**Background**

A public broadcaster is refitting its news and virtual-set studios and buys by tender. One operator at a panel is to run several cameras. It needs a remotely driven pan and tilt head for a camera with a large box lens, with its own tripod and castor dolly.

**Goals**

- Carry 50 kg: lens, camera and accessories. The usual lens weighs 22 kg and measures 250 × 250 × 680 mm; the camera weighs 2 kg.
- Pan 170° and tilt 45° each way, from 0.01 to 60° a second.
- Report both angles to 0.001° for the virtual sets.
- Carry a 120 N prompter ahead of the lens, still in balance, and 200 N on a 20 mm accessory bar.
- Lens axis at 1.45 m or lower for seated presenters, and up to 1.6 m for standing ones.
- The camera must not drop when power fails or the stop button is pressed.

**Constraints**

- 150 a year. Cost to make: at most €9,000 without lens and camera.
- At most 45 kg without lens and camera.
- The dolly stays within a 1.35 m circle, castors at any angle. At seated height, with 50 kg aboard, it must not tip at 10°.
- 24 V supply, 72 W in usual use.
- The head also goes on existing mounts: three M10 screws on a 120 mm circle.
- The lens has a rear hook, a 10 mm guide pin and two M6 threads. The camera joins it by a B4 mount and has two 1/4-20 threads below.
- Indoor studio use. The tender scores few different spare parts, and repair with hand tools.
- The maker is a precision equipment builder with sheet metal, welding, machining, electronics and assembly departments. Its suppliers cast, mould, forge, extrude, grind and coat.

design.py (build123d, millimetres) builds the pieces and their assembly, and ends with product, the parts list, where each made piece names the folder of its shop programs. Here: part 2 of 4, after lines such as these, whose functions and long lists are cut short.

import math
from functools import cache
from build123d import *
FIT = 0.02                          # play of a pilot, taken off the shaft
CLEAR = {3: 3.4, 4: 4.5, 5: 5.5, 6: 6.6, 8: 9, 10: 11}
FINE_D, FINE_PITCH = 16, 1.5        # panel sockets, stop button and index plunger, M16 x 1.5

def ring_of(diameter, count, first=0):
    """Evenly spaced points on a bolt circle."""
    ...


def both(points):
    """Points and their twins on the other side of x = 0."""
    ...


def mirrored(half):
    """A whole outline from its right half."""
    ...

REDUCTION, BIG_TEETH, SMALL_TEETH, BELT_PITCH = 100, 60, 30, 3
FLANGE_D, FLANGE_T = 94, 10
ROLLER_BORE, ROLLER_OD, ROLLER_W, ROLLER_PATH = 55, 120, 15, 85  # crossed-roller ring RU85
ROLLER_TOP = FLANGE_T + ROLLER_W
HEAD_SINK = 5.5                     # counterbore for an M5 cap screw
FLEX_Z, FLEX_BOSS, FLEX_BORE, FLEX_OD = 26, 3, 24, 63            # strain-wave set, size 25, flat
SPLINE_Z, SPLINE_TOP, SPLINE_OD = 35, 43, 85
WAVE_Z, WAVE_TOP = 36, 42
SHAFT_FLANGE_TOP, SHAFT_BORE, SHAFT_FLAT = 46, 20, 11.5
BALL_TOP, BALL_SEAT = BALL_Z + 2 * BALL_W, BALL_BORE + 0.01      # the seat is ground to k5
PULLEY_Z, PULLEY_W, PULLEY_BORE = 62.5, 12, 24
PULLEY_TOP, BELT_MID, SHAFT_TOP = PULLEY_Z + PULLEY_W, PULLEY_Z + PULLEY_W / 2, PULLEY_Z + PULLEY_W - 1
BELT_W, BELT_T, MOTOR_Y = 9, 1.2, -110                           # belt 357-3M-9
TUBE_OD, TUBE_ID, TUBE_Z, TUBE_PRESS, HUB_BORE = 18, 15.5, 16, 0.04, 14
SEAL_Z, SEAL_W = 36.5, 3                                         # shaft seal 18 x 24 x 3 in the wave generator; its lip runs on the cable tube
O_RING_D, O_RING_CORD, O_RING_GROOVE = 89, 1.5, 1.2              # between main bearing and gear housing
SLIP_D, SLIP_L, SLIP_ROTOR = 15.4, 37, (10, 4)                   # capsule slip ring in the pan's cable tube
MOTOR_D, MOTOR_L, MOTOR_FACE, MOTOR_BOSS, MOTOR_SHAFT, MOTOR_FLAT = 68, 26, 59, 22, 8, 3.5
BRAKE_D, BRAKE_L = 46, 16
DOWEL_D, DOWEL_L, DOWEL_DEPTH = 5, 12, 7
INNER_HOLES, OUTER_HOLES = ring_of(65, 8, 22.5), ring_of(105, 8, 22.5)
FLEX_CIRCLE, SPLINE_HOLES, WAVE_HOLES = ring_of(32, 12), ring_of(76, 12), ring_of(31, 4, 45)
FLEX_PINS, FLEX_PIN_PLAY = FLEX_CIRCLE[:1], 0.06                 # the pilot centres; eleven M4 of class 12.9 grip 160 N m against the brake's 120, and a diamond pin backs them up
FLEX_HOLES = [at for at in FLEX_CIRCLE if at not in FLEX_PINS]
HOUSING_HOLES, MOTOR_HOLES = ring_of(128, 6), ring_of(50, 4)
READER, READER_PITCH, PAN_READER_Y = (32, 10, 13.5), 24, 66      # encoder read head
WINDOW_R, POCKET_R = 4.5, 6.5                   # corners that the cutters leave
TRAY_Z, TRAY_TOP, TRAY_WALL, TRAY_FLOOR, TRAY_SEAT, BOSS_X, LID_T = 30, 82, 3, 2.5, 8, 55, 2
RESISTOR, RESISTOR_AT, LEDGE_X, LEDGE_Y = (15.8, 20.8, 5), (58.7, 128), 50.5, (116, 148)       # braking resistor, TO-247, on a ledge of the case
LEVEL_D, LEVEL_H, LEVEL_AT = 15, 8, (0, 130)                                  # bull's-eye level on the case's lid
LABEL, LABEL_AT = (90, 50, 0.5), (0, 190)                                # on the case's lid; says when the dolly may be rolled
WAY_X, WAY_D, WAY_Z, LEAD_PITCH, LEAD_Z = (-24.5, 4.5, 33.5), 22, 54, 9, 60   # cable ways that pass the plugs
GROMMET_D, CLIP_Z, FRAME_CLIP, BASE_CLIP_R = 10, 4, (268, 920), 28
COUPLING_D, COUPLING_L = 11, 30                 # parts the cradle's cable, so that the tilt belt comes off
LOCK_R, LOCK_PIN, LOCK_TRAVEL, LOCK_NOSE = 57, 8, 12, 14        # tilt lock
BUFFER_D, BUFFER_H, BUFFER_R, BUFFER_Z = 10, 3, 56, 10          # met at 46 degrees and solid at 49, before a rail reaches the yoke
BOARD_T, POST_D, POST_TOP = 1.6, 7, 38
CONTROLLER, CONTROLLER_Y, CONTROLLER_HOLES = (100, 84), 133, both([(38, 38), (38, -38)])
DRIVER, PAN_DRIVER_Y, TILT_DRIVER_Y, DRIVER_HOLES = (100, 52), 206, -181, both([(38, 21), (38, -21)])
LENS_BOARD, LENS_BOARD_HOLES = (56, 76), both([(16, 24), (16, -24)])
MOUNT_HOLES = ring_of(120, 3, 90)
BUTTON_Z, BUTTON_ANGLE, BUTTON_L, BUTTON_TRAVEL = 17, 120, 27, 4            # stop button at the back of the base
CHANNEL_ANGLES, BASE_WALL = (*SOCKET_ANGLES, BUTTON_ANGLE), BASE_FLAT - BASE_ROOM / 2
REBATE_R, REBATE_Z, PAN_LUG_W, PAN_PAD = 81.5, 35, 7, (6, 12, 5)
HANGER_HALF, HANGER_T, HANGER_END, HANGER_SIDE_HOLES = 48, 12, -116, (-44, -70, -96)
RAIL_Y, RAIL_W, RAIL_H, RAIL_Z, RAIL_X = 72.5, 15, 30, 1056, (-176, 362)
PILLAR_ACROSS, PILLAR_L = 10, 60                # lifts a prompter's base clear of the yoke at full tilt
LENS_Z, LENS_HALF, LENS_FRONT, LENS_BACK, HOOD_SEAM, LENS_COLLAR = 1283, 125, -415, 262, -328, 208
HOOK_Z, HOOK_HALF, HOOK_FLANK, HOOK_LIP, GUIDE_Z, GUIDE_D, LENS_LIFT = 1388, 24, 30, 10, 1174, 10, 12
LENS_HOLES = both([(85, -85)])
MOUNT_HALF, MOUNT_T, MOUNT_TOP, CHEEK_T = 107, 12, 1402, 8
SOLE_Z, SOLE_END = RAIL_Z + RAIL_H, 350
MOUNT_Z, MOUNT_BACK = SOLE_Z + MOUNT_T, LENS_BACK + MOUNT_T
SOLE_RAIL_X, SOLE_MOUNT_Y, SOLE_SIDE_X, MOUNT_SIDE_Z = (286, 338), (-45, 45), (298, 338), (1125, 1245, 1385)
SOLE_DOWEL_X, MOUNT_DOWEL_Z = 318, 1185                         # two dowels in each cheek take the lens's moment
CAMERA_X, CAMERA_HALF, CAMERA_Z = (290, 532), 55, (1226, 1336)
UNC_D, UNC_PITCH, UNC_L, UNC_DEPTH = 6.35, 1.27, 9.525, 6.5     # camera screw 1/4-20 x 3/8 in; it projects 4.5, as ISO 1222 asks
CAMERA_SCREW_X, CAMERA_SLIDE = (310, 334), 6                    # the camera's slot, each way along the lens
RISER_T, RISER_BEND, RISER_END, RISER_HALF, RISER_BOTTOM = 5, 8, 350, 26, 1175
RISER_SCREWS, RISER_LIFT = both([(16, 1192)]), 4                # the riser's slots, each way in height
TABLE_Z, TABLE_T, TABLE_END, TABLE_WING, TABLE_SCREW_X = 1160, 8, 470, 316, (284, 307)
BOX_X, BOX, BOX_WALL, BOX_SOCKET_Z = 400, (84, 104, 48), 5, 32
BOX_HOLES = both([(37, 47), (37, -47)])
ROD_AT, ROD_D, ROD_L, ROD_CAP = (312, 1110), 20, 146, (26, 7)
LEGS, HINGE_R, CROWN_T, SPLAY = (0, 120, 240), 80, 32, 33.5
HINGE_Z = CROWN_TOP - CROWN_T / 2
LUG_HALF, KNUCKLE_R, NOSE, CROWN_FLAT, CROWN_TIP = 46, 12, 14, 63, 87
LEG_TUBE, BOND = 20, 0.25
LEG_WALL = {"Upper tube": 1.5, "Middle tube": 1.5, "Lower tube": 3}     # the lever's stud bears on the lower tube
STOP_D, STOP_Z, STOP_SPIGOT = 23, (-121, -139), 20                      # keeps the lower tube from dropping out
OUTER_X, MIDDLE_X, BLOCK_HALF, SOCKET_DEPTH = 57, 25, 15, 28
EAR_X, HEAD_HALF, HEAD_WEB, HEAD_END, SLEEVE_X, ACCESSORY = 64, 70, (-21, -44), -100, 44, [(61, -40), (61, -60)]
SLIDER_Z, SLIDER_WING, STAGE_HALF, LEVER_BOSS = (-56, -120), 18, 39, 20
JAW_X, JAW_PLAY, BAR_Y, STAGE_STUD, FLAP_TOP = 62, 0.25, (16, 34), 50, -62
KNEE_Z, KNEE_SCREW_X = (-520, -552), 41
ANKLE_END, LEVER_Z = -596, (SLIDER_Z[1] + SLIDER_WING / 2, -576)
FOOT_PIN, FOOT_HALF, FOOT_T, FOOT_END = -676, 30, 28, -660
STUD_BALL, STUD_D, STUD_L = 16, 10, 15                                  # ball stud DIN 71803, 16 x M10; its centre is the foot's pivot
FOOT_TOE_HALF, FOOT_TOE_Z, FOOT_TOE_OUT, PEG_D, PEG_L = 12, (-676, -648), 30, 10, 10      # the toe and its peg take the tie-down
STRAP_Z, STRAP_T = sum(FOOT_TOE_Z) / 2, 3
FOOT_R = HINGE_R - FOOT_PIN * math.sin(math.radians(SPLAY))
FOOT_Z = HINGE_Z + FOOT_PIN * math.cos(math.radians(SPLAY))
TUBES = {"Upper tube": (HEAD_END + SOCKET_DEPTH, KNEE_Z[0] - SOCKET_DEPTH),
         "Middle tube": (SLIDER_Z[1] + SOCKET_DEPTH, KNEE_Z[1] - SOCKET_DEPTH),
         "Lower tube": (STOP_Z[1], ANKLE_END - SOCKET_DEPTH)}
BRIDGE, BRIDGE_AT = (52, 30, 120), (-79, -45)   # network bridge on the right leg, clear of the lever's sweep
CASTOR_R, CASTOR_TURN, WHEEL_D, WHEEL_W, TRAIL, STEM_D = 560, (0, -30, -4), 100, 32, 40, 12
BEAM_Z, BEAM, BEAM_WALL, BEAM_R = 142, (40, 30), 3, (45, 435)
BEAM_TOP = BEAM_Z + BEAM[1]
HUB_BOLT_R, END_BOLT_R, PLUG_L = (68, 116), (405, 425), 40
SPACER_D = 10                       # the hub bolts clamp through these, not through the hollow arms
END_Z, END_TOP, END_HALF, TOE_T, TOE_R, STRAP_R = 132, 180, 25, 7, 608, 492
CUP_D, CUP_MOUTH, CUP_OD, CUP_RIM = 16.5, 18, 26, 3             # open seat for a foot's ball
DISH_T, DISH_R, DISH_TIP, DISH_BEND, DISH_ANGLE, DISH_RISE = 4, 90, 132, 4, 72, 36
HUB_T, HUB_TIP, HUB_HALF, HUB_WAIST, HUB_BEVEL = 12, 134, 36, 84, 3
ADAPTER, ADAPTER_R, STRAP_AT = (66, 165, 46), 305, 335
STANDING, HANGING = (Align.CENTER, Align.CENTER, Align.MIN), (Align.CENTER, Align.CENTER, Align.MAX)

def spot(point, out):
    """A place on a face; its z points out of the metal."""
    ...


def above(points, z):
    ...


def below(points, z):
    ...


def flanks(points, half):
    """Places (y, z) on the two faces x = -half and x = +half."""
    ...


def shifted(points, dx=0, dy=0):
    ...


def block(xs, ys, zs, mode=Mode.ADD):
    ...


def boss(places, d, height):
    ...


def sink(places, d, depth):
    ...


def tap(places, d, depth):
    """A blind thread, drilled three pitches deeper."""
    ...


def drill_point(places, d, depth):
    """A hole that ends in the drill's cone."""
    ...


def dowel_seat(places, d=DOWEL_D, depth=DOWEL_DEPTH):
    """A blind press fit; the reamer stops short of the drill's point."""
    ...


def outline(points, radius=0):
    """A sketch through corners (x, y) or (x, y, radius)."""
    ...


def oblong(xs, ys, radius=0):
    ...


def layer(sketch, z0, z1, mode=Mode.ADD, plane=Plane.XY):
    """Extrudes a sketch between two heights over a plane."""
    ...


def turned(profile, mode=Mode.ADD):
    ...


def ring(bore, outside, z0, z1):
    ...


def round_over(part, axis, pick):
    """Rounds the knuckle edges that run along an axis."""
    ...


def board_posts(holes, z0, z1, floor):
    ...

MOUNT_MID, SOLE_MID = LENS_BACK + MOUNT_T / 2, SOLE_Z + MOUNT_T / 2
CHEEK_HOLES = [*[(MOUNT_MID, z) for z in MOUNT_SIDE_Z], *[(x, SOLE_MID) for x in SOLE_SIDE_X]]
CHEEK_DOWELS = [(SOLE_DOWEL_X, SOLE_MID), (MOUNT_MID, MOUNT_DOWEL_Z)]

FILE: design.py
SOLE_RAIL_HOLES = [(x, y) for x in SOLE_RAIL_X for y in (-RAIL_Y, RAIL_Y)]
TABLE_HOLES = [(x, TABLE_Z + TABLE_T / 2) for x in TABLE_SCREW_X]


def hook_section(play=0):
    """The V in which the lens's hook lies, seen along the lens."""
    spread = (MOUNT_TOP - HOOK_Z) * math.tan(math.radians(HOOK_FLANK))
    return outline(mirrored([(HOOK_HALF + play, HOOK_Z, POCKET_R), (HOOK_HALF + play + spread, MOUNT_TOP)]))


@cache
def make_sole_plate():
    with BuildPart() as sole:
        layer(oblong((LENS_BACK, SOLE_END), (-MOUNT_HALF, MOUNT_HALF)), 0, MOUNT_T)
        layer(oblong((MOUNT_BACK + 10, SOLE_END - 12), (-58, 58), 10), 0, MOUNT_T, Mode.SUBTRACT)
        sink(above(SOLE_RAIL_HOLES + [(MOUNT_MID, y) for y in SOLE_MOUNT_Y], MOUNT_T), CLEAR[6], MOUNT_T)
        tap([spot((x, side * MOUNT_HALF, MOUNT_T / 2), (0, side, 0)) for x in SOLE_SIDE_X for side in (1, -1)], 5, 14)
        dowel_seat([spot((SOLE_DOWEL_X, side * MOUNT_HALF, MOUNT_T / 2), (0, side, 0)) for side in (1, -1)])
    return sole.part


@cache
def make_lens_mount():
    """Drawn flat, x across the head and y up from the floor; the lens bears on z = 0."""
    with BuildPart() as mount:
        layer(oblong((-MOUNT_HALF, MOUNT_HALF), (MOUNT_Z, MOUNT_TOP)), 0, MOUNT_T)
        for xs, ys in [((-85, 85), (LENS_Z - 46, LENS_Z + 68)), ((-85, 85), (MOUNT_Z + 24, TABLE_Z)),
                       ((-70, -26), (TABLE_Z + 12, LENS_Z - 58)), ((26, 70), (TABLE_Z + 12, LENS_Z - 58))]:       # windows
            layer(oblong(xs, ys, 10), 0, MOUNT_T, Mode.SUBTRACT)
        sink(above(shifted(LENS_HOLES, dy=LENS_Z), MOUNT_T), CLEAR[6], MOUNT_T)
        layer(hook_section(0.1), 0, MOUNT_T, Mode.SUBTRACT)
        with BuildSketch():
            with Locations((0, GUIDE_Z + LENS_LIFT / 2)):
                SlotCenterToCenter(LENS_LIFT + 2, GUIDE_D + 0.1, rotation=90)
        extrude(amount=MOUNT_T, mode=Mode.SUBTRACT)
        sink(above(RISER_SCREWS, MOUNT_T), 5, MOUNT_T)
        tap(flanks([(z, MOUNT_T / 2) for z in MOUNT_SIDE_Z], MOUNT_HALF), 5, 14)
        dowel_seat(flanks([(MOUNT_DOWEL_Z, MOUNT_T / 2)], MOUNT_HALF))
        tap([spot((y, MOUNT_Z, MOUNT_T / 2), (0, -1, 0)) for y in SOLE_MOUNT_Y], 6, 15)
    return mount.part


@cache
def make_cheek():
    """Drawn flat, x along the lens and y up from the floor."""
    with BuildPart() as cheek:
        layer(outline([(LENS_BACK, SOLE_Z), (SOLE_END, SOLE_Z, 2), (SOLE_END, SOLE_Z + 22, 6), (322, SOLE_Z + 44, 20), (298, MOUNT_TOP, 8), (LENS_BACK, MOUNT_TOP)]), 0, CHEEK_T)
        sink(above(CHEEK_HOLES, CHEEK_T), CLEAR[5], CHEEK_T)
        sink(above(CHEEK_DOWELS, CHEEK_T), DOWEL_D + FIT, CHEEK_T)
        sink(above(TABLE_HOLES, CHEEK_T), CLEAR[4], CHEEK_T)
        sink(above([ROD_AT], CHEEK_T), CLEAR[8], CHEEK_T)
    return cheek.part


@cache
def make_camera_riser():
    """A bent bracket. Its slots let it come to the camera once the B4 mount is locked, so that it doesn't strain the flange."""
    top, inner = CAMERA_Z[0], MOUNT_BACK + RISER_T
    section = [(MOUNT_BACK, RISER_BOTTOM), (inner, RISER_BOTTOM), (inner, top - RISER_T, RISER_BEND), (RISER_END, top - RISER_T), (RISER_END, top), (MOUNT_BACK, top, RISER_BEND + RISER_T)]
    with BuildPart() as riser:
        layer(outline(section), -RISER_HALF, RISER_HALF, plane=Plane.XZ)
        with BuildSketch(Plane.XY.offset(top)):
            with Locations((sum(CAMERA_SCREW_X) / 2, 0)):
                SlotCenterToCenter(CAMERA_SCREW_X[1] - CAMERA_SCREW_X[0] + 2 * CAMERA_SLIDE, CLEAR[6])
        extrude(amount=-RISER_T, mode=Mode.SUBTRACT)
        with BuildSketch(Plane.YZ.offset(MOUNT_BACK)):
            with Locations(*RISER_SCREWS):
                SlotCenterToCenter(2 * RISER_LIFT, CLEAR[5], rotation=90)
        extrude(amount=RISER_T, mode=Mode.SUBTRACT)
    return riser.part


@cache
def make_accessory_table():
    """Its wings are screwed between the cheeks."""
    half = [(MOUNT_BACK + 1, -MOUNT_HALF, 2), (TABLE_WING, -MOUNT_HALF, 2), (TABLE_WING, -CAMERA_HALF, 8), (TABLE_END, -CAMERA_HALF, 8)]
    with BuildPart() as table:
        layer(outline([*half, *[(x, -y, r) for x, y, r in reversed(half)]]), 0, TABLE_T)
        tap([spot((x, side * MOUNT_HALF, TABLE_T / 2), (0, side, 0)) for x in TABLE_SCREW_X for side in (1, -1)], 4, 14)
        sink(above(shifted(BOX_HOLES, BOX_X), TABLE_T), CLEAR[3], TABLE_T)
    return table.part


BOX_SOCKETS = [spot((BOX[0] / 2, 0, BOX_SOCKET_Z), (1, 0, 0)), spot((0, BOX[1] / 2, BOX_SOCKET_Z), (0, 1, 0))]
BOX_GROMMET = spot((-BOX[0] / 2, 30, BOX_SOCKET_Z), (-1, 0, 0))


@cache
def make_lens_box():
    """Houses the lens interface board; the accessory table is its lid."""
    x, y = BOX[0] / 2 - BOX_WALL, BOX[1] / 2 - BOX_WALL
    with BuildPart() as box:
        layer(oblong((-BOX[0] / 2, BOX[0] / 2), (-BOX[1] / 2, BOX[1] / 2), 5), 0, BOX[2])
        layer(oblong((-x, x), (-y, y), 10), TRAY_FLOOR, BOX[2], Mode.SUBTRACT)
        board_posts(LENS_BOARD_HOLES, TRAY_FLOOR, POST_TOP - TRAY_Z, 0)
        tap(above(BOX_HOLES, BOX[2]), 3, 10)
        sink(BOX_SOCKETS, FINE_D, BOX_WALL)
        sink([BOX_GROMMET], GROMMET_D, BOX_WALL)
    return box.part


ROD = [(0, 0), (ROD_D / 2, 0, 0.5), (ROD_D / 2, ROD_L, 0.5), (0, ROD_L)]
ROD_END = [(CLEAR[8] / 2, 0), (ROD_CAP[0] / 2, 0, 1), (ROD_CAP[0] / 2, ROD_CAP[1], 1), (7.5, ROD_CAP[1]), (7.5, 3), (CLEAR[8] / 2, 3)]


@cache
def make_rod():
    with BuildPart() as rod:
        turned(ROD)
        tap(below([(0, 0)], 0) + above([(0, 0)], ROD_L), 8, 20)
    return rod.part


@cache
def make_rod_cap():
    with BuildPart() as cap:
        turned(ROD_END)
    return cap.part


def board(size, holes):
    with BuildPart() as pcb:
        with BuildSketch():
            Rectangle(*size)
            with Locations(*holes):
                Circle(1.6, mode=Mode.SUBTRACT)
        extrude(amount=BOARD_T)
    return pcb.part


@cache
def make_controller_board():
    return board(CONTROLLER, CONTROLLER_HOLES)


@cache
def make_driver_board():
    return board(DRIVER, DRIVER_HOLES)


@cache
def make_lens_board():
    return board(LENS_BOARD, LENS_BOARD_HOLES)


# ================================================================ Tripod
CROWN_NOSE, HEAD_SINK_Z = HINGE_R + NOSE, CROWN_T - 22


def thirds(points):
    """Points repeated for the three legs."""
    turns = [(math.cos(math.radians(a)), math.sin(math.radians(a))) for a in LEGS]
    return [(x * c - y * s, x * s + y * c, *rest) for c, s in turns for x, y, *rest in points]


@cache
def make_crown():
    """Flat-topped, with the three M10 of the head; its underside is z = 0."""
    corner = (2 * CROWN_TIP - CROWN_FLAT) / math.sqrt(3)
    side = [(LUG_HALF, -CROWN_NOSE, 0), (LUG_HALF, 2 * WINDOW_R - CROWN_FLAT, WINDOW_R), (LUG_HALF + 9.5, 2 * WINDOW_R - CROWN_FLAT, WINDOW_R), (LUG_HALF + 9.5, -CROWN_FLAT, 0)]
    with BuildPart() as crown:
        layer(outline(thirds([(-corner, -CROWN_FLAT, 6), *[(-x, y, r) for x, y, r in reversed(side)], *side, (corner, -CROWN_FLAT, 6)])), 0, CROWN_T)
        noses = [Vector(x, y) for x, y in thirds([(0, -CROWN_NOSE)])]
        fillet([e for e in crown.edges() if any((Vector(e.center().X, e.center().Y) - n).length < 1 for n in noses)], KNUCKLE_R)
        sink(above([(0, 0)], CROWN_T), 92, CROWN_T)
        sink(below(MOUNT_HOLES, 0), CLEAR[10], CROWN_T)
        sink(below(MOUNT_HOLES, 0), 18, HEAD_SINK_Z)
        tap([Rot(0, 0, a) * at for a in LEGS for at in flanks([(-HINGE_R, CROWN_T / 2)], LUG_HALF)], 8, 22)
    return crown.part


def tube_sockets(xs, z, out):
    sink([spot((x, 0, z), (0, 0, out)) for x in xs], LEG_TUBE + BOND, SOCKET_DEPTH)


@cache
def make_leg_head():
    ear = LUG_HALF + 0.1
    half = [(ear, HEAD_WEB[0], WINDOW_R), (ear, NOSE, 0), (EAR_X, NOSE, 0), (EAR_X, -24, 20), (HEAD_HALF, HEAD_WEB[1], 20), (HEAD_HALF, HEAD_END, 0), (SLEEVE_X, HEAD_END, 0), (SLEEVE_X, HEAD_WEB[1], WINDOW_R)]
    with BuildPart() as head:
        layer(outline(mirrored(half)), -BLOCK_HALF, BLOCK_HALF, plane=Plane.XZ)
        round_over(head, Axis.X, lambda c: c.Z > NOSE - 1)
        layer(oblong((-18, 18), (-39, -27), WINDOW_R), BLOCK_HALF - 3, BLOCK_HALF, Mode.SUBTRACT, Plane.XZ)     # badge recess
        for x in (-32, 32):                                                                # a short flute on each side of it
            layer(oblong((x - 5, x + 5), (-41, -24), WINDOW_R), BLOCK_HALF - 3, BLOCK_HALF, Mode.SUBTRACT, Plane.XZ)
        tube_sockets((-OUTER_X, OUTER_X), HEAD_END, -1)
        sink(flanks([(0, 0)], EAR_X), 8.2, EAR_X - ear)
        tap([spot((x, -BLOCK_HALF, z), (0, -1, 0)) for x, z in both(ACCESSORY)], 5, 12)
    return head.part


def stage_section():
    """Section of the blocks that hold the middle tubes, with the boss for a lever."""
    return outline(mirrored([(12, -LEVER_BOSS, 3), (17, -BLOCK_HALF, 10), (STAGE_HALF, -BLOCK_HALF, 12), (STAGE_HALF, BLOCK_HALF, 13)]))


@cache
def make_leg_slider():
    """Tops the middle stage and rides between the upper tubes; its wings are the front jaws of the upper stage's clamp."""
    bore = LEG_TUBE + 2 * JAW_PLAY
    wing = [(JAW_X, -BLOCK_HALF, 3), (JAW_X, JAW_PLAY), (OUTER_X - bore / 2, JAW_PLAY), (OUTER_X - bore / 2, BLOCK_HALF, POCKET_R)]
    with BuildPart() as slider:
        layer(stage_section(), SLIDER_Z[1], SLIDER_Z[0])
        layer(outline(mirrored(wing)), SLIDER_Z[1], SLIDER_Z[1] + SLIDER_WING)
        sink(below(both([(OUTER_X, JAW_PLAY)]), SLIDER_Z[1]), bore, SLIDER_WING)
        tube_sockets((-MIDDLE_X, MIDDLE_X), SLIDER_Z[1], -1)
        sink(above([(0, 0)], SLIDER_Z[0]), STOP_D + 0.5, SLIDER_Z[0] - LEVER_Z[0] - 12)       # lightening
        sink([spot((0, -LEVER_BOSS, LEVER_Z[0]), (0, -1, 0))], CLEAR[8], LEVER_BOSS + BLOCK_HALF)
    return slider.part


@cache
def make_clamp_bar():
    """The rear jaw: the stage lever draws it onto both upper tubes, and stays 1 mm off the slider."""
    nose = OUTER_X - LEG_TUBE / 2 + 0.5
    half = [(nose, BAR_Y[0], WINDOW_R), (nose, 7), (JAW_X, 7), (JAW_X, BAR_Y[0] + 6, 4), (14, BAR_Y[1], 20)]
    with BuildPart() as bar:
        layer(outline(mirrored(half)), SLIDER_Z[1], SLIDER_Z[1] + SLIDER_WING)
        sink(below(both([(OUTER_X, -JAW_PLAY)]), SLIDER_Z[1]), LEG_TUBE + 2 * JAW_PLAY, SLIDER_WING)
        sink([spot((0, BAR_Y[1], LEVER_Z[0]), (0, 1, 0))], 8, BAR_Y[1] - BAR_Y[0])
    return bar.part


@cache
def make_knee_block():
    """Ends the upper stage; with its cap it clamps the middle tubes."""
    height, mouth = KNEE_Z[0] - KNEE_Z[1], MIDDLE_X + LEG_TUBE / 2
    with BuildPart() as knee:
        layer(oblong((-HEAD_HALF, HEAD_HALF), (-BLOCK_HALF - 2, BLOCK_HALF), 13), *KNEE_Z[::-1])
        block((-mouth, mouth), (0, BLOCK_HALF), KNEE_Z, Mode.SUBTRACT)
        sink(above(both([(MIDDLE_X, 0)]), KNEE_Z[0]), LEG_TUBE, height)
        sink(above([(0, 0)], KNEE_Z[0]), STOP_D + 1, height)
        tube_sockets((-OUTER_X, OUTER_X), KNEE_Z[0], 1)
        tap([spot((x, BLOCK_HALF, sum(KNEE_Z) / 2), (0, 1, 0)) for x in (-KNEE_SCREW_X, KNEE_SCREW_X)], 5, 15)
    return knee.part


@cache
def make_knee_cap():
    top, bottom = KNEE_Z[0] - 4, KNEE_Z[1] + 4
    with BuildPart() as cap:
        layer(outline(mirrored([(MIDDLE_X + 7, 1), (MIDDLE_X + 7, BLOCK_HALF + 1, WINDOW_R), (KNEE_SCREW_X + 7, BLOCK_HALF + 1), (KNEE_SCREW_X + 7, BLOCK_HALF + 8, 2)])), bottom, top)
        sink(above(both([(MIDDLE_X, 0)]), top), LEG_TUBE, top - bottom)
        sink(above([(0, 0)], top), STOP_D + 1, top - bottom)
        sink([spot((x, BLOCK_HALF + 8, sum(KNEE_Z) / 2), (0, 1, 0)) for x in (-KNEE_SCREW_X, KNEE_SCREW_X)], CLEAR[5], 7)
    return cap.part


@cache
def make_ankle_block():
    """Ends the middle stage; its lever locks the lower tube."""
    with BuildPart() as ankle:
        layer(stage_section(), ANKLE_END, KNEE_Z[1])
        tube_sockets((-MIDDLE_X, MIDDLE_X), KNEE_Z[1], 1)
        sink(above([(0, 0)], KNEE_Z[1]), LEG_TUBE + 0.5, KNEE_Z[1] - ANKLE_END)
        sink([spot((0, -LEVER_BOSS, LEVER_Z[1]), (0, -1, 0))], 8, LEVER_BOSS - 5)
    return ankle.part


@cache
def make_foot():
    """Ends in a ball stud, on which the tripod also stands by itself; the tie-down hooks over the peg on its toe."""
    toe = oblong((-FOOT_TOE_HALF, FOOT_TOE_HALF), FOOT_TOE_Z, 3)
    with BuildPart() as foot:
        layer(oblong((-FOOT_HALF, FOOT_HALF), (FOOT_END, ANKLE_END), 2), -FOOT_T / 2, FOOT_T / 2, plane=Plane.XZ)
        layer(toe, FOOT_T / 2, FOOT_TOE_OUT, plane=Plane.XZ)
        boss([spot((0, -FOOT_TOE_OUT, STRAP_Z), (0, -1, 0))], PEG_D, PEG_L)
        for x in (-19, 19):                                                                # flutes in the outer face
            layer(oblong((x - 5, x + 5), (FOOT_TOE_Z[1] + 2, ANKLE_END - 6), WINDOW_R), FOOT_T / 2 - 6, FOOT_T / 2, Mode.SUBTRACT, Plane.XZ)
        tube_sockets((0,), ANKLE_END, 1)
        tap(below([(0, 0)], FOOT_END), STUD_D, STUD_L + 3)
    return foot.part


@cache
def leg_tube(name):
    with BuildPart() as tube:
        ring(LEG_TUBE - 2 * LEG_WALL[name], LEG_TUBE, *TUBES[name][::-1])
    return tube.part


def make_upper_tube():
    return leg_tube("Upper tube")


def make_middle_tube():
    return leg_tube("Middle tube")


def make_lower_tube():
    return leg_tube("Lower tube")


SPIGOT_R = LEG_TUBE / 2 - LEG_WALL["Lower tube"] - BOND / 2
TUBE_STOP = [(0, STOP_Z[1] - STOP_SPIGOT), (SPIGOT_R, STOP_Z[1] - STOP_SPIGOT, 1), (SPIGOT_R, STOP_Z[1]), (STOP_D / 2, STOP_Z[1], 0.5), (STOP_D / 2, STOP_Z[0], 1), (0, STOP_Z[0])]


@cache
def make_tube_stop():
    """Passes the knee, and lands on the ankle block at full height."""
    with BuildPart() as stop:
        turned(TUBE_STOP)
    return stop.part


# ================================================================ Dolly
HUB_HOLES = thirds([(0, -r) for r in HUB_BOLT_R])
DISH_HALF = (2 * DISH_TIP - DISH_R) / math.sqrt(3)          # half the length of a side of the dish's floor
RIM_HALF = DISH_HALF - 2


@cache
def make_hub_dish():
    """A three-cornered floor with a rim bent up between the arms; its underside is z = 0."""
    outer, turn = DISH_BEND + DISH_T, math.radians(DISH_ANGLE)
    heel = [(DISH_R + r * math.sin(turn), outer - r * math.cos(turn)) for r in (outer, DISH_BEND)]
    lip = [(y + DISH_RISE * math.cos(turn), z + DISH_RISE * math.sin(turn)) for y, z in heel]
    with BuildSketch() as rim:
        with BuildLine():
            RadiusArc((DISH_R, 0), heel[0], -outer)
            Polyline(heel[0], *lip, heel[1])
            RadiusArc(heel[1], (DISH_R, DISH_T), DISH_BEND)
            Line((DISH_R, DISH_T), (DISH_R, 0))
        make_face()
    with BuildPart() as dish:
        layer(outline(thirds([(DISH_HALF, DISH_R), (-DISH_HALF, DISH_R)])), 0, DISH_T)
        for angle in LEGS:
            layer(rim.sketch, -RIM_HALF, RIM_HALF, plane=Plane.YZ.rotated((0, 0, angle)))
        sink(above(HUB_HOLES, DISH_T), CLEAR[6], DISH_T)
    return dish.part


@cache
def make_hub_plate():
    corners, waists = thirds([(-HUB_HALF, -HUB_TIP), (HUB_HALF, -HUB_TIP)]), ring_of(2 * HUB_WAIST, 3, -30)
    with BuildPart() as plate:
        with BuildSketch() as sketch:
            with BuildLine():
                for k in range(3):
                    Line(corners[2 * k], corners[2 * k + 1])
                    ThreePointArc(corners[2 * k + 1], waists[k], corners[(2 * k + 2) % 6])
            make_face()
            fillet(sketch.vertices(), 10)
        extrude(amount=HUB_T)
        chamfer(plate.edges().group_by(Axis.Z)[-1], HUB_BEVEL)
        sink(above(HUB_HOLES, HUB_T), 6, HUB_T)
    return plate.part


@cache
def make_dolly_arm():
    with BuildPart() as arm:
        block((-BEAM[0] / 2, BEAM[0] / 2), (-BEAM_R[1], -BEAM_R[0]), (BEAM_Z, BEAM_TOP))
        block((BEAM_WALL - BEAM[0] / 2, BEAM[0] / 2 - BEAM_WALL), (-BEAM_R[1], -BEAM_R[0]), (BEAM_Z + BEAM_WALL, BEAM_TOP - BEAM_WALL), Mode.SUBTRACT)
        sink(above([(0, -r) for r in HUB_BOLT_R], BEAM_TOP), SPACER_D + 0.2, BEAM_WALL)
        sink(below([(0, -r) for r in HUB_BOLT_R + END_BOLT_R], BEAM_Z), CLEAR[6], BEAM_WALL)
    return arm.part


HUB_SPACER = [(CLEAR[6] / 2, 0), (SPACER_D / 2, 0, 0.3), (SPACER_D / 2, BEAM[1] - BEAM_WALL, 0.3), (CLEAR[6] / 2, BEAM[1] - BEAM_WALL)]


@cache
def make_hub_spacer():
    with BuildPart() as spacer:
        turned(HUB_SPACER)
    return spacer.part


@cache
def make_arm_end():
    """Plugs into the arm, takes the castor's M12 stem, and has the cup in which a foot's ball swivels."""
    half, plug, low, rim = END_HALF, BEAM[0] / 2 - BEAM_WALL - 0.4, BEAM_Z + BEAM_WALL, FOOT_Z + CUP_RIM
    neck = [(plug, -BEAM_R[1]), (plug, -BEAM_R[1] - 8, 12), (half, -BEAM_R[1] - 16, 12)]
    with BuildPart() as end:
        layer(outline(mirrored([*neck, (half, -CASTOR_R - half, half - 1)])), END_Z, END_TOP - TOE_T)
        layer(outline(mirrored([*neck, (half, -CASTOR_R - 22, 20), (14, -TOE_R, 8)])), END_TOP - TOE_T, END_TOP)      # with the toe tab
        layer(outline(mirrored([(plug, -BEAM_R[1]), (plug, PLUG_L - BEAM_R[1], 3)])), low, BEAM_TOP - BEAM_WALL - 0.6)
        boss(above([(0, -FOOT_R)], END_TOP), CUP_OD, rim - END_TOP)
        drill_point(above([(0, -FOOT_R)], rim), CUP_D, CUP_RIM + STUD_BALL / 2 * math.hypot(1, 0.6) - 0.3 * CUP_D)       # the ball lies in the cone
        with Locations((0, -FOOT_R, rim)):
            Cone(CUP_D / 2, CUP_MOUTH / 2, (CUP_MOUTH - CUP_D) / 2, align=HANGING, mode=Mode.SUBTRACT)
        tap(below([(0, -CASTOR_R)], END_Z), STEM_D, 24)
        tap(below([(0, -r) for r in END_BOLT_R], low), 6, 16)
        tap(above([(0, -STRAP_R)], END_TOP), 4, 9)
    return end.part


# ================================================================ Standard parts
CAP_HEAD = {3: 5.5, 4: 7, 5: 8.5, 6: 10, 8: 13, 10: 16}
BUTTON_HEAD = {3: 5.7, 4: 7.6, 5: 9.5, 6: 10.5, 8: 14}
HEX_KEY = {3: (2.5, 2, 1.5), 4: (3, 2.5, 2), 5: (4, 3, 2.5), 6: (5, 4, 3), 8: (6, 5, 4), 10: (8, 6, 5)}     # cap, button or sunk, set screw
SCREWS = {
    "Hub screw": "ISO4762 M5x16", "Bearing screw": "ISO4762 M5x20", "Flexspline screw": "ISO4762 M4x12", "Spline screw": "ISO4762 M3x16",
    "Wave screw": "ISO7380 M3x10", "Set screw": "ISO4026 M4x8", "Motor screw": "ISO7380 M4x8", "Motor plate screw": "ISO4762 M4x10",
    "Housing screw": "ISO4762 M4x16", "Output screw": "ISO4762 M5x20", "Pan reader screw": "ISO4762 M3x16", "Tilt reader screw": "ISO4762 M3x16",
    "Board screw": "ISO4762 M3x8", "Lid screw": "ISO7380 M3x8", "Cover screw": "ISO10642 M3x8", "Retainer screw": "ISO7380 M3x8", "Frame screw": "ISO7380 M5x20",
    "Cradle screw": "ISO7380 M5x20", "Arm screw": "ISO4762 M5x20", "Shelf screw": "ISO4762 M5x12", "Pillar screw": "ISO7380 M6x12", "Balance screw": "ISO4762 M6x30",
    "Sole screw": "ISO4762 M6x25", "Cheek screw": "ISO7380 M5x20", "Riser screw": "ISO4762 M5x16", "Lens screw": "ISO4762 M6x25",
    "Quadrant screw": "ISO4762 M6x30", "Box screw": "ISO7380 M3x16", "Rod screw": "ISO7380 M8x20", "Mounting screw": "ISO4762 M10x40",
    "Hinge screw": "ISO7380 M8x35", "Strap screw": "ISO7380 M4x10", "Hub bolt": "ISO7380 M6x45",
    "End screw": "ISO7380 M6x16", "Bridge screw": "ISO7380 M5x16", "Table screw": "ISO7380 M4x20", "Guard screw": "ISO10642 M3x10", "Resistor screw": "ISO4762 M3x12"}


def hexagon(across, z0, z1, mode=Mode.ADD):
    layer(outline(ring_of(across * 2 / math.sqrt(3), 6)), z0, z1, mode)


@cache
def screw(size):
    standard, thread = size.split(" M")
    d, length = map(int, thread.split("x"))
    shank = [(0, -length), (d / 2, -length, 0.1 * d)]
    button = BUTTON_HEAD.get(d, 0) / 2
    head, top, key = {"ISO4762": ([(d / 2, 0), (CAP_HEAD[d] / 2, 0), (CAP_HEAD[d] / 2, d, 0.08 * d)], d, 0),
                      "ISO7380": ([(d / 2, 0), (button, 0), (button, 0.1 * d), (0.8 * button, 0.35 * d), (0.48 * button, 0.55 * d)], 0.55 * d, 1),
                      "ISO10642": ([(d / 2, -0.62 * d), (1.12 * d, 0)], 0, 1),
                      "ISO4026": ([(d / 2, 0)], 0, 2)}[standard]
    with BuildPart() as part:
        turned([*shank, *head, (0, top)])
        hexagon(HEX_KEY[d][key], top - (0.55 if key == 0 else 0.4) * d, top, Mode.SUBTRACT)
    return part.part


def fastener(name):
    return screw(SCREWS[name])


@cache
def sleeve(bore, outside, z0, z1):
    """Washers and other plain rings."""
    with BuildPart() as part:
        ring(bore, outside, z0, z1)
    return part.part


@cache
def race(bore, outside, width):
    """A bearing's or an encoder's ring."""
    with BuildPart() as part:
        turned([(bore / 2, 0, 0.4), (outside / 2, 0, 0.4), (outside / 2, width, 0.4), (bore / 2, width, 0.4)])
    return part.part


@cache
def make_dowel(d=DOWEL_D, length=DOWEL_L):
    with BuildPart() as pin:
        turned([(0, 0), (d / 2, 0, 0.1 * d), (d / 2, length, 0.1 * d), (0, length)])
    return pin.part


@cache
def make_diamond_pin():
    """Its head is relieved along x, the way to its round partner."""
    r = DOWEL_D / 2
    with BuildPart() as pin:
        add(make_dowel())
        for s in (1, -1):
            layer(outline([(s * 0.7, r), (s * 1.9, 0), (s * 0.7, -r), (s * 3, -r), (s * 3, r)]), DOWEL_DEPTH, DOWEL_L, Mode.SUBTRACT)
    return pin.part


@cache
def make_ball_stud():
    """Its shoulder bears on z = 0, and the ball lies toward +z."""
    centre, r = FOOT_END - FOOT_PIN, STUD_BALL / 2
    with BuildPart() as stud:
        turned([(0, -STUD_L), (STUD_D / 2, -STUD_L, 1), (STUD_D / 2, 0), (6.5, 0), (6.5, 3.5), (4.5, 6), (4.5, centre), (0, centre)])
        hexagon(14, 0, 3.5)
        with Locations((0, 0, centre)):
            Sphere(r)
    return stud.part


@cache
def make_shaft_seal():
    """The lip faces the grease, toward -z."""
    lip, rim = TUBE_OD / 2, FLEX_BORE / 2
    with BuildPart() as seal:
        turned([(rim - 1, 0), (rim, 0), (rim, SEAL_W, 0.3), (lip + 0.4, SEAL_W), (lip - 0.1, 0.7), (lip + 0.5, 0.2), (lip + 1.2, 2), (rim - 1, 2)])
    return seal.part


@cache
def make_o_ring():
    with BuildPart() as o_ring:
        Torus((O_RING_D + O_RING_CORD) / 2, O_RING_CORD / 2)
    return o_ring.part


@cache
def make_grommet(wall, lead, hole=GROMMET_D, leads=((0, 0),)):
    """Drawn as stretched over the leads that it grips."""
    r = hole / 2
    with BuildPart() as grommet:
        turned([(0, 1.5), (r + 1.5, 1.5, 0.7), (r + 1.5, 0), (r, 0), (r, -wall), (r + 1, -wall), (r + 1, -wall - 1.5, 0.7), (0, -wall - 1.5)])
        sink(above(leads, 1.5), lead, wall + 3)
    return grommet.part

def make_way_grommet():
    """Its slits, by which it goes round two leads, are left out."""
    return make_grommet(2 * TRAY_WALL, 4, WAY_D, tuple(both([(LEAD_PITCH / 2, LEAD_Z - WAY_Z)])))


@cache
def make_cable_clip(lead):
    """Stuck on z = 0; the lead runs along y."""
    with BuildPart() as clip:
        block((-6, 6), (-5, 5), (0, 1))
        layer(outline(mirrored([(lead / 2 + 1.2, 0, 0), (lead / 2 + 1.2, CLIP_Z + lead / 2 + 1.2, 2)])), -3, 3, plane=Plane.XZ)
        sink([spot((0, 5, CLIP_Z), (0, 1, 0))], lead + 0.2, 10)
    return clip.part


@cache
def make_cable_coupling():
    """Plug and socket, drawn mated."""
    with BuildPart() as coupling:
        turned([(0, 0), (COUPLING_D / 2, 0, 2), (COUPLING_D / 2, COUPLING_L, 2), (0, COUPLING_L)])
    return coupling.part


@cache
def make_pillar():
    with BuildPart() as pillar:
        hexagon(PILLAR_ACROSS, 0, PILLAR_L)
        sink(below([(0, 0)], 0) + above([(0, 0)], PILLAR_L), 6, 15)
    return pillar.part


@cache
def make_lead_bush():
    with BuildPart() as bush:
        turned([(1.6, -15), (CLEAR[4] / 2 + 0.1, -15), (CLEAR[4] / 2 + 0.1, 0), (3.5, 0), (3.5, 1.5), (1.6, 1.5)])
    return bush.part


@cache
def make_camera_screw():
    with BuildPart() as part:
        turned([(0, -UNC_L), (UNC_D / 2, -UNC_L, 0.6), (UNC_D / 2, 0), (0.75 * UNC_D, 0), (0.75 * UNC_D, UNC_D, 0.5), (0, UNC_D)])
        hexagon(0.75 * UNC_D, 3, UNC_D, Mode.SUBTRACT)
    return part.part


@cache
def make_buffer():
    with BuildPart() as buffer:
        turned([(0, 0), (BUFFER_D / 2, 0), (BUFFER_D / 2, BUFFER_H, 0.5), (0, BUFFER_H)])
    return buffer.part


@cache
def make_pan_buffer():
    with BuildPart() as buffer:
        Box(*PAN_PAD, align=STANDING)
    return buffer.part


@cache
def make_label():
    with BuildPart() as label:
        Box(*LABEL, align=STANDING)
    return label.part


@cache
def make_level():
    with BuildPart() as level:
        turned([(0, 0), (LEVEL_D / 2, 0), (LEVEL_D / 2, LEVEL_H, 0.5), (LEVEL_D / 2 - 1.5, LEVEL_H), (LEVEL_D / 2 - 1.5, LEVEL_H - 0.5), (0, LEVEL_H - 0.5)])
    return level.part


@cache
def make_braking_resistor():
    """TO-247, about its screw hole; the leads leave toward +y."""
    w, length, t = RESISTOR
    with BuildPart() as resistor:
        block((-w / 2, w / 2), (-6, length - 6), (0, t))
        sink(above([(0, 0)], t), 3.6, t)
    return resistor.part


@cache
def make_wing_knob():
    with BuildPart() as knob:
        turned([(0, -20), (2.5, -20), (2.5, 0), (5, 0), (5, 6), (7, 16, 2), (0, 16)])
        layer(outline(mirrored([(5, 6, 0), (14, 10, 3), (14, 20, 4)])), -3, 3, plane=Plane.YZ)
    return knob.part


def flap(shift=0):
    """The levers' handle: it lies along -y, from 10 above the point shift."""
    side = [(10, 2, 0), (-12, 2, 0), (-20, 7, 4), (-45, 8, 20), (-66, 3, 0), (-66, 7, 0), (-48, 16, 30), (-15, 19, 30), (10, 13, 4)]
    plan = mirrored([(21, 10, 6), (13, -30, 0), (11, -66, 0)])
    layer(Pos(shift, 0) * outline(side), -22, 22, plane=Plane.YZ)
    layer(Pos(0, shift) * outline(plan), 0, 20, Mode.INTERSECT)
    block((-22, 22), (shift - 21, shift - 20), (17.3, 20), Mode.SUBTRACT)                  # crease across the handle


@cache
def make_flap_lever():
    """Locks the lower tube with the tip of its M8 stud."""
    with BuildPart() as lever:
        flap()
        turned([(0, LEG_TUBE / 2 - LEVER_BOSS), (4, LEG_TUBE / 2 - LEVER_BOSS, 1), (4, 3), (0, 3)])
    return lever.part


@cache
def make_stage_lever():
    """Its hub bears on the slider, and its M8 stud draws the clamp bar."""
    with BuildPart() as lever:
        flap(FLAP_TOP - 10 - LEVER_Z[0])
        turned([(0, -STAGE_STUD), (4, -STAGE_STUD, 1), (4, 0), (8, 0), (8, 10), (0, 10)])
    return lever.part


# ================================================================ Bought units of the drives
@cache
def make_roller_inner():
    with BuildPart() as race:
        turned([(ROLLER_BORE / 2, FLANGE_T, 0.6), (ROLLER_PATH / 2 - 0.03, FLANGE_T), (ROLLER_PATH / 2 - 0.03, ROLLER_TOP), (ROLLER_BORE / 2, ROLLER_TOP, 0.6)])
        sink(below(INNER_HOLES, FLANGE_T), 5, ROLLER_W)
    return race.part


@cache
def make_roller_outer():
    with BuildPart() as race:
        turned([(ROLLER_PATH / 2, FLANGE_T), ((ROLLER_OD - FIT) / 2, FLANGE_T, 0.6), ((ROLLER_OD - FIT) / 2, ROLLER_TOP, 0.6), (ROLLER_PATH / 2, ROLLER_TOP)])
        sink(below(OUTER_HOLES, FLANGE_T), CLEAR[5], ROLLER_W)
        sink(below(OUTER_HOLES, FLANGE_T), 9.5, HEAD_SINK)
    return race.part


@cache
def make_flexspline():
    r = FLEX_OD / 2
    with BuildPart() as cup:
        turned([(FLEX_BORE / 2, FLEX_Z, 0.4), (20, FLEX_Z), (20, FLEX_Z + 1.5), (r, FLEX_Z + 1.5), (r, SPLINE_TOP - 0.5), (r - 0.7, SPLINE_TOP - 0.5),
                (r - 0.7, FLEX_Z + 2.2), (20, FLEX_Z + 2.2), (20, FLEX_Z + FLEX_BOSS), (FLEX_BORE / 2, FLEX_Z + FLEX_BOSS)])
        sink(below(FLEX_HOLES, FLEX_Z), CLEAR[4], FLEX_BOSS)
        sink(below(FLEX_PINS, FLEX_Z), DOWEL_D + FLEX_PIN_PLAY, FLEX_BOSS)                 # one of its twelve holes comes reamed out to 5 D10
    return cup.part


@cache
def make_circular_spline():
    with BuildPart() as spline:
        turned([(FLEX_OD / 2 + 0.1, SPLINE_Z), ((SPLINE_OD - FIT) / 2, SPLINE_Z, 0.3), ((SPLINE_OD - FIT) / 2, SPLINE_TOP, 0.6), (FLEX_OD / 2 + 0.1, SPLINE_TOP)])
        sink(below(SPLINE_HOLES, SPLINE_Z), CLEAR[3], SPLINE_TOP - SPLINE_Z)
    return spline.part


@cache
def make_wave_generator():
    with BuildPart() as wave:
        turned([(FLEX_BORE / 2, WAVE_Z), (FLEX_OD / 2 - 0.75, WAVE_Z, 0.3), (FLEX_OD / 2 - 0.75, WAVE_TOP), (FLEX_BORE / 2, WAVE_TOP, 0.5)])
        sink(below(WAVE_HOLES, WAVE_Z), CLEAR[3], WAVE_TOP - WAVE_Z)
    return wave.part


def pulley_radius(teeth):
    """Over the tips of an HTD 3M pulley."""
    return teeth * BELT_PITCH / math.pi / 2 - 0.38


def toothed(teeth, bore, flat):
    with BuildSketch() as wheel:
        Circle(pulley_radius(teeth))
        with PolarLocations(pulley_radius(teeth) - 0.3, teeth):
            Circle(0.9, mode=Mode.SUBTRACT)
    layer(wheel.sketch, PULLEY_Z + 1, PULLEY_TOP - 1)
    sink([spot((40, 0, BELT_MID), (1, 0, 0))], 4, 40 - flat + 1)
    sink(above([(0, 0)], PULLEY_TOP), bore, PULLEY_TOP - BALL_TOP)


@cache
def make_big_pulley():
    with BuildPart() as pulley:
        ring(PULLEY_BORE, 28, BALL_TOP, PULLEY_Z)
        ring(PULLEY_BORE, 2 * pulley_radius(BIG_TEETH) - 3, PULLEY_Z, SHAFT_TOP)
        toothed(BIG_TEETH, PULLEY_BORE, SHAFT_FLAT)
    return pulley.part


@cache
def make_small_pulley():
    with BuildPart() as pulley:
        for z in (PULLEY_Z, PULLEY_TOP - 1):
            ring(MOTOR_SHAFT, 32, z, z + 1)
        toothed(SMALL_TEETH, MOTOR_SHAFT, MOTOR_FLAT)
    return pulley.part


@cache
def make_belt():
    """Drawn without its teeth."""
    big, small = pulley_radius(BIG_TEETH), pulley_radius(SMALL_TEETH)
    sine = (big - small) / -MOTOR_Y
    cosine = math.sqrt(1 - sine ** 2)
    with BuildPart() as belt:
        for extra, mode in ((BELT_T, Mode.ADD), (0, Mode.SUBTRACT)):
            a, b = both([((big + extra) * cosine, -(big + extra) * sine)]), both([((small + extra) * cosine, MOTOR_Y - (small + extra) * sine)])
            with BuildSketch(mode=Mode.PRIVATE) as loop:
                with BuildLine():
                    ThreePointArc(a[0], (0, big + extra), a[1])
                    Line(a[1], b[1])
                    ThreePointArc(b[1], (0, MOTOR_Y - small - extra), b[0])
                    Line(b[0], a[0])
                make_face()
            layer(loop.sketch, BELT_MID - BELT_W / 2, BELT_MID + BELT_W / 2, mode)
    return belt.part


@cache
def make_motor_stator():
    back, r = MOTOR_FACE - MOTOR_L, MOTOR_D / 2
    with BuildPart() as stator:
        turned([(0, back), (r, back, 1), (r, MOTOR_FACE, 1), (MOTOR_BOSS / 2, MOTOR_FACE), (MOTOR_BOSS / 2, MOTOR_FACE + 2, 0.3), (MOTOR_SHAFT / 2 + 0.03, MOTOR_FACE + 2),
                (MOTOR_SHAFT / 2 + 0.03, MOTOR_FACE - 7), (20, MOTOR_FACE - 7), (20, back + 5), (0, back + 5)])
        sink(above(MOTOR_HOLES, MOTOR_FACE), 4, 6.5)
    return stator.part


@cache
def make_motor_rotor():
    back, r = MOTOR_FACE - MOTOR_L, (MOTOR_SHAFT - FIT) / 2
    with BuildPart() as rotor:
        turned([(0, back + 5.1), (19.7, back + 5.1), (19.7, MOTOR_FACE - 7.1), (r, MOTOR_FACE - 7.1), (r, PULLEY_TOP, 0.4), (0, PULLEY_TOP)])
        block((MOTOR_FLAT, 5), (-4, 4), (PULLEY_Z + 1, PULLEY_TOP), Mode.SUBTRACT)
    return rotor.part


@cache
def make_motor_brake():
    back = MOTOR_FACE - MOTOR_L
    with BuildPart() as brake:
        turned([(0, back - BRAKE_L), (BRAKE_D / 2, back - BRAKE_L, 2), (BRAKE_D / 2, back), (0, back)])
    return brake.part


@cache
def make_read_head():
    with BuildPart() as reader:
        layer(oblong((-READER[0] / 2, READER[0] / 2), (-READER[1] / 2, READER[1] / 2), 2), 0, READER[2])
        sink(above(both([(READER_PITCH / 2, 0)]), READER[2]), CLEAR[3], READER[2])
        sink(above(both([(READER_PITCH / 2, 0)]), READER[2]), 6, 3.5)
    return reader.part


@cache
def make_lock_body():
    """Index plunger, M16 x 1.5, screwed through the near hanger."""
    with BuildPart() as body:
        turned([(0, -HANGER_T), (FINE_D / 2, -HANGER_T), (FINE_D / 2, LOCK_NOSE, 0.8), (0, LOCK_NOSE)])
        hexagon(19, -HANGER_T - 6, -HANGER_T)
        sink(above([(0, 0)], LOCK_NOSE), LOCK_PIN + 0.05, LOCK_NOSE + HANGER_T + 6)
        sink(above([(0, 0)], LOCK_TRAVEL - 8), 11.1, LOCK_TRAVEL + 6)
    return body.part


@cache
def make_lock_pin():
    knob, r = -HANGER_T - 6 - LOCK_TRAVEL, LOCK_PIN / 2
    with BuildPart() as pin:
        turned([(0, knob - 16), (12.5, knob - 16, 3), (12.5, knob - 9, 2), (7, knob - 6), (7, knob), (r, knob), (r, -14), (5.5, -14), (5.5, -8), (r, -8), (r, LOCK_NOSE, 1), (0, LOCK_NOSE)])
    return pin.part


@cache
def make_slip_stator():
    with BuildPart() as stator:
        turned([(0, 0), (SLIP_D / 2, 0, 0.5), (SLIP_D / 2, SLIP_L, 0.5), (3.03, SLIP_L), (3.03, SLIP_L - 10), (5.05, SLIP_L - 10), (5.05, 4), (0, 4)])
    return stator.part


@cache
def make_slip_rotor():
    """Its own leads turn it."""
    d, height = SLIP_ROTOR
    with BuildPart() as rotor:
        turned([(0, 4.05), (5, 4.05), (5, SLIP_L - 10.05), (3, SLIP_L - 10.05), (3, SLIP_L + 0.2), (d / 2, SLIP_L + 0.2), (d / 2, SLIP_L + height, 0.5), (0, SLIP_L + height)])
    return rotor.part


@cache
def make_button_body():
    """Contact block and M16 x 1.5 bush of the stop button."""
    with BuildPart() as body:
        turned([(0, -BUTTON_L), (7, -BUTTON_L, 1), (7, -BASE_WALL), (FINE_D / 2, -BASE_WALL, 0.8), (FINE_D / 2, 0), (11, 0), (11, 5, 1), (4.03, 5), (4.03, 0),
                (5.55, 0), (5.55, -3 - BUTTON_TRAVEL), (0, -3 - BUTTON_TRAVEL)])
    return body.part


@cache
def make_button_head():
    with BuildPart() as head:
        turned([(0, -3), (5.5, -3), (5.5, 0), (4, 0), (4, 10), (14.5, 10, 1), (14.5, 17, 2), (8, 20), (0, 20)])
    return head.part


@cache
def make_socket(wall):
    """M12 panel socket with an M16 x 1.5 rear thread."""
    with BuildPart() as socket:
        turned([(0, -wall), (FINE_D / 2, -wall, 0.8), (FINE_D / 2, 0), (0, 0)])
        hexagon(18, 0, 4)
        ring(8, 12, 4, 14)
    return socket.part


@cache
def make_plug():
    with BuildPart() as plug:
        turned([(6, 5), (10, 5, 1), (10, 20, 1), (9, 21), (10, 23), (10, 36), (5, 50), (0, 50), (0, 14), (6, 14)])
    return plug.part


@cache
def make_angled_plug():
    with BuildPart() as plug:
        turned([(6, 5), (8, 5, 1), (8, 30, 3), (0, 30), (0, 14), (6, 14)])
        revolve(Plane.XY.offset(22) * outline([(0, 0), (7, 0), (7, 46), (4, 70), (0, 70)]), Axis((0, 0, 22), (0, 1, 0)))
    return plug.part


# ================================================================ Bought units of the stand
CASTOR_TOP, CASTOR_HALF = END_Z - 10, 29


@cache
def make_castor_stem():
    with BuildPart() as stem:
        turned([(0, CASTOR_TOP - 12), (11, CASTOR_TOP - 12), (11, CASTOR_TOP - 8), (8, CASTOR_TOP - 8), (8, CASTOR_TOP), (21, CASTOR_TOP), (21, END_Z, 2),
                (STEM_D / 2, END_Z), (STEM_D / 2, END_Z + 20, 1), (0, END_Z + 20)])
    return stem.part


@cache
def make_castor_fork():
    """Hooded fork with cable guard; the wheel trails toward -y."""
    side = [(26, CASTOR_TOP - 0.05, 8), (-50, CASTOR_TOP - 0.05, 50), (-99, 72, 20), (-99, 30, 4), (-60, 14, 10), (-12, 14, 10), (26, 52, 30)]
    with BuildPart() as fork:
        layer(outline(side), -CASTOR_HALF, CASTOR_HALF, plane=Plane.YZ)
        fillet([e for e in fork.edges() if abs(e.center().X) > CASTOR_HALF - 0.1], 3)
        sink([spot((WHEEL_W / 2 + 2, -TRAIL, WHEEL_D / 2), (1, 0, 0))], WHEEL_D + 8, WHEEL_W + 4)
        for s in (1, -1):                                                                  # slots for the axle nuts
            layer(oblong((-TRAIL - 9, -TRAIL + 9), (0, WHEEL_D / 2 + 22), 8), *sorted((s * CASTOR_HALF, s * (CASTOR_HALF - 7))), Mode.SUBTRACT, Plane.YZ)
        boss([spot((3 - CASTOR_HALF, -TRAIL, WHEEL_D / 2), (1, 0, 0))], 10, 2 * CASTOR_HALF - 6)
        for s in (1, -1):                                                                  # axle nuts
            layer(Pos(-TRAIL, WHEEL_D / 2) * outline(ring_of(15, 6, 30)), *sorted((s * (CASTOR_HALF - 7), s * (CASTOR_HALF - 1))), plane=Plane.YZ)
            boss([spot((s * CASTOR_HALF, y, 24), (s, 0, 0)) for y in (-62, -18)], 7, 1.5)   # screws of the cable guard
        turned([(0, CASTOR_TOP - 12.1), (11.1, CASTOR_TOP - 12.1), (11.1, CASTOR_TOP - 7.95), (8.03, CASTOR_TOP - 7.95), (8.03, CASTOR_TOP), (0, CASTOR_TOP)], Mode.SUBTRACT)
    return fork.part


@cache
def make_castor_pedal():
    with BuildPart() as pedal:
        layer(outline([(-42, 120), (-44, 127, 3), (-72, 108, 30), (-106, 74, 4), (-106, 60), (-98, 60), (-98, 72)]), -24, 24, plane=Plane.YZ)
        for z in (63, 67, 71):                                                             # tread
            block((-24, 24), (-107, -105), (z, z + 1.5), Mode.SUBTRACT)
        add(make_castor_fork(), mode=Mode.SUBTRACT)
        layer(outline([(-40, 118), (-96, 58), (-40, 58)]), -24, 24, Mode.SUBTRACT, Plane.YZ)
        add(max(pedal.solids(), key=lambda s: s.volume), mode=Mode.REPLACE)
    return pedal.part


@cache
def make_castor_wheel():
    r, w = WHEEL_D / 2, WHEEL_W / 2
    half = [(5.03, w + 1.9, 0), (12, w + 1.9, 0), (12, w - 4, 0), (r - 14, w - 4, 0), (r - 14, w, 0), (r, w, 8)]
    with BuildPart() as wheel:
        revolve(Plane.XZ * outline([*half, *[(a, -b, c) for a, b, c in reversed(half)]]), Axis.Z)
    return wheel.part


def on_leg(t, z):
    """Distance from the pan axis and height of a place that lies t outside a leg's middle plane."""
    s, c = math.sin(math.radians(SPLAY)), math.cos(math.radians(SPLAY))
    return HINGE_R - z * s + t * c, HINGE_Z + z * c + t * s


@cache
def make_tie_down():
    """Rubber strap, drawn stretched from its screw on the arm end over the foot's toe; by its tab it is pulled off the peg."""
    t, face, (low, high) = STRAP_T, FOOT_TOE_OUT, FOOT_TOE_Z
    rise = on_leg(face, low)[0]
    side = [(STRAP_R + 7, END_TOP), (rise, END_TOP, 5), on_leg(face, low), on_leg(face, high), on_leg(face + 5, high + 14), on_leg(face + 5 + t, high + 13), on_leg(face + t, high - 0.5),
            (rise + t, on_leg(face, low)[1] + t * math.tan(math.radians(SPLAY / 2)), t), (rise + t, END_TOP + t, 2), (STRAP_R + 7, END_TOP + t)]
    r, z = on_leg(face + t, STRAP_Z)
    with BuildPart() as strap:
        layer(outline([(-a, b, *c) for a, b, *c in side]), -11, 11, plane=Plane.YZ)
        sink([spot((0, -STRAP_R, END_TOP + t), (0, 0, 1))], CLEAR[4], t)
        sink([spot((0, -r, z), (0, -math.cos(math.radians(SPLAY)), math.sin(math.radians(SPLAY))))], PEG_D, t)
    return strap.part


@cache
def make_mains_adapter():
    with BuildPart() as brick:
        Box(*ADAPTER, align=STANDING)
        fillet(brick.edges(), 5)
        with BuildSketch(Plane.XY.offset(ADAPTER[2] / 3)):                                 # seam between the two shells
            Rectangle(*ADAPTER[:2])
            RectangleRounded(ADAPTER[0] - 1.6, ADAPTER[1] - 1.6, 4.2, mode=Mode.SUBTRACT)
        extrude(amount=1, mode=Mode.SUBTRACT)
        block((-13, 13), (ADAPTER[1] / 2, ADAPTER[1] / 2 + 26), (8, 28))                   # mains plug
        boss([spot((0, ADAPTER[1] / 2 + 26, 18), (0, 1, 0))], 11, 18)
        boss([spot((0, -ADAPTER[1] / 2, 26), (0, -1, 0))], 9, 6)
    return brick.part


@cache
def make_adapter_strap():
    a, b, top = ADAPTER[0] / 2, BEAM[0] / 2, BEAM_TOP + ADAPTER[2]
    with BuildPart() as strap:
        for t, mode in ((1.5, Mode.ADD), (0, Mode.SUBTRACT)):
            layer(outline(mirrored([(b + t, BEAM_Z - t), (a + t, BEAM_TOP + 2, 5), (a + t, top + t, 5 + t)])), -8, 8, mode, Plane.XZ)
    return strap.part


@cache
def make_network_bridge():
    (w, t, h), (x, z) = BRIDGE, BRIDGE_AT
    with BuildPart() as bridge:
        block((x - w / 2, x + w / 2), (-BLOCK_HALF - t, -BLOCK_HALF), (z - h / 2, z + h / 2))
        fillet(bridge.edges(), 5)
        fixing = [spot((-across, -BLOCK_HALF - t, along), (0, -1, 0)) for across, along in ACCESSORY]
        sink(fixing, CLEAR[5], t)
        sink(fixing, 11, t - 6)
    return bridge.part


# ================================================================ Payload, drawn about the optical axis
LENS_SECTION = [(106, -LENS_HALF, 10), (LENS_HALF, -100, 14), (LENS_HALF, 56, 40), (102, LENS_HALF, 18)]
HOOD_SECTION = [(112, -LENS_HALF - 1, 10), (LENS_HALF + 2, -102, 14), (LENS_HALF + 2, 80, 40), (110, LENS_HALF - 2, 18)]
BARREL_R, GLASS_R, GLASS_X = 104, 86, -356


def lens_section(half, less=0):
    return outline(mirrored([(y - less, z - math.copysign(less, z), r) for y, z, r in half]))


def behind_seam(gap):
    """The side view of what lies behind the hood's seam."""
    return outline([(HOOD_SEAM + gap, -150), (HOOD_SEAM + gap, 56), (HOOD_SEAM - 52 + gap, 150), (LENS_BACK + 20, 150), (LENS_BACK + 20, -150)])


def about_axis(profile, mode=Mode.ADD):
    revolve(outline(profile), Axis.X, mode=mode)
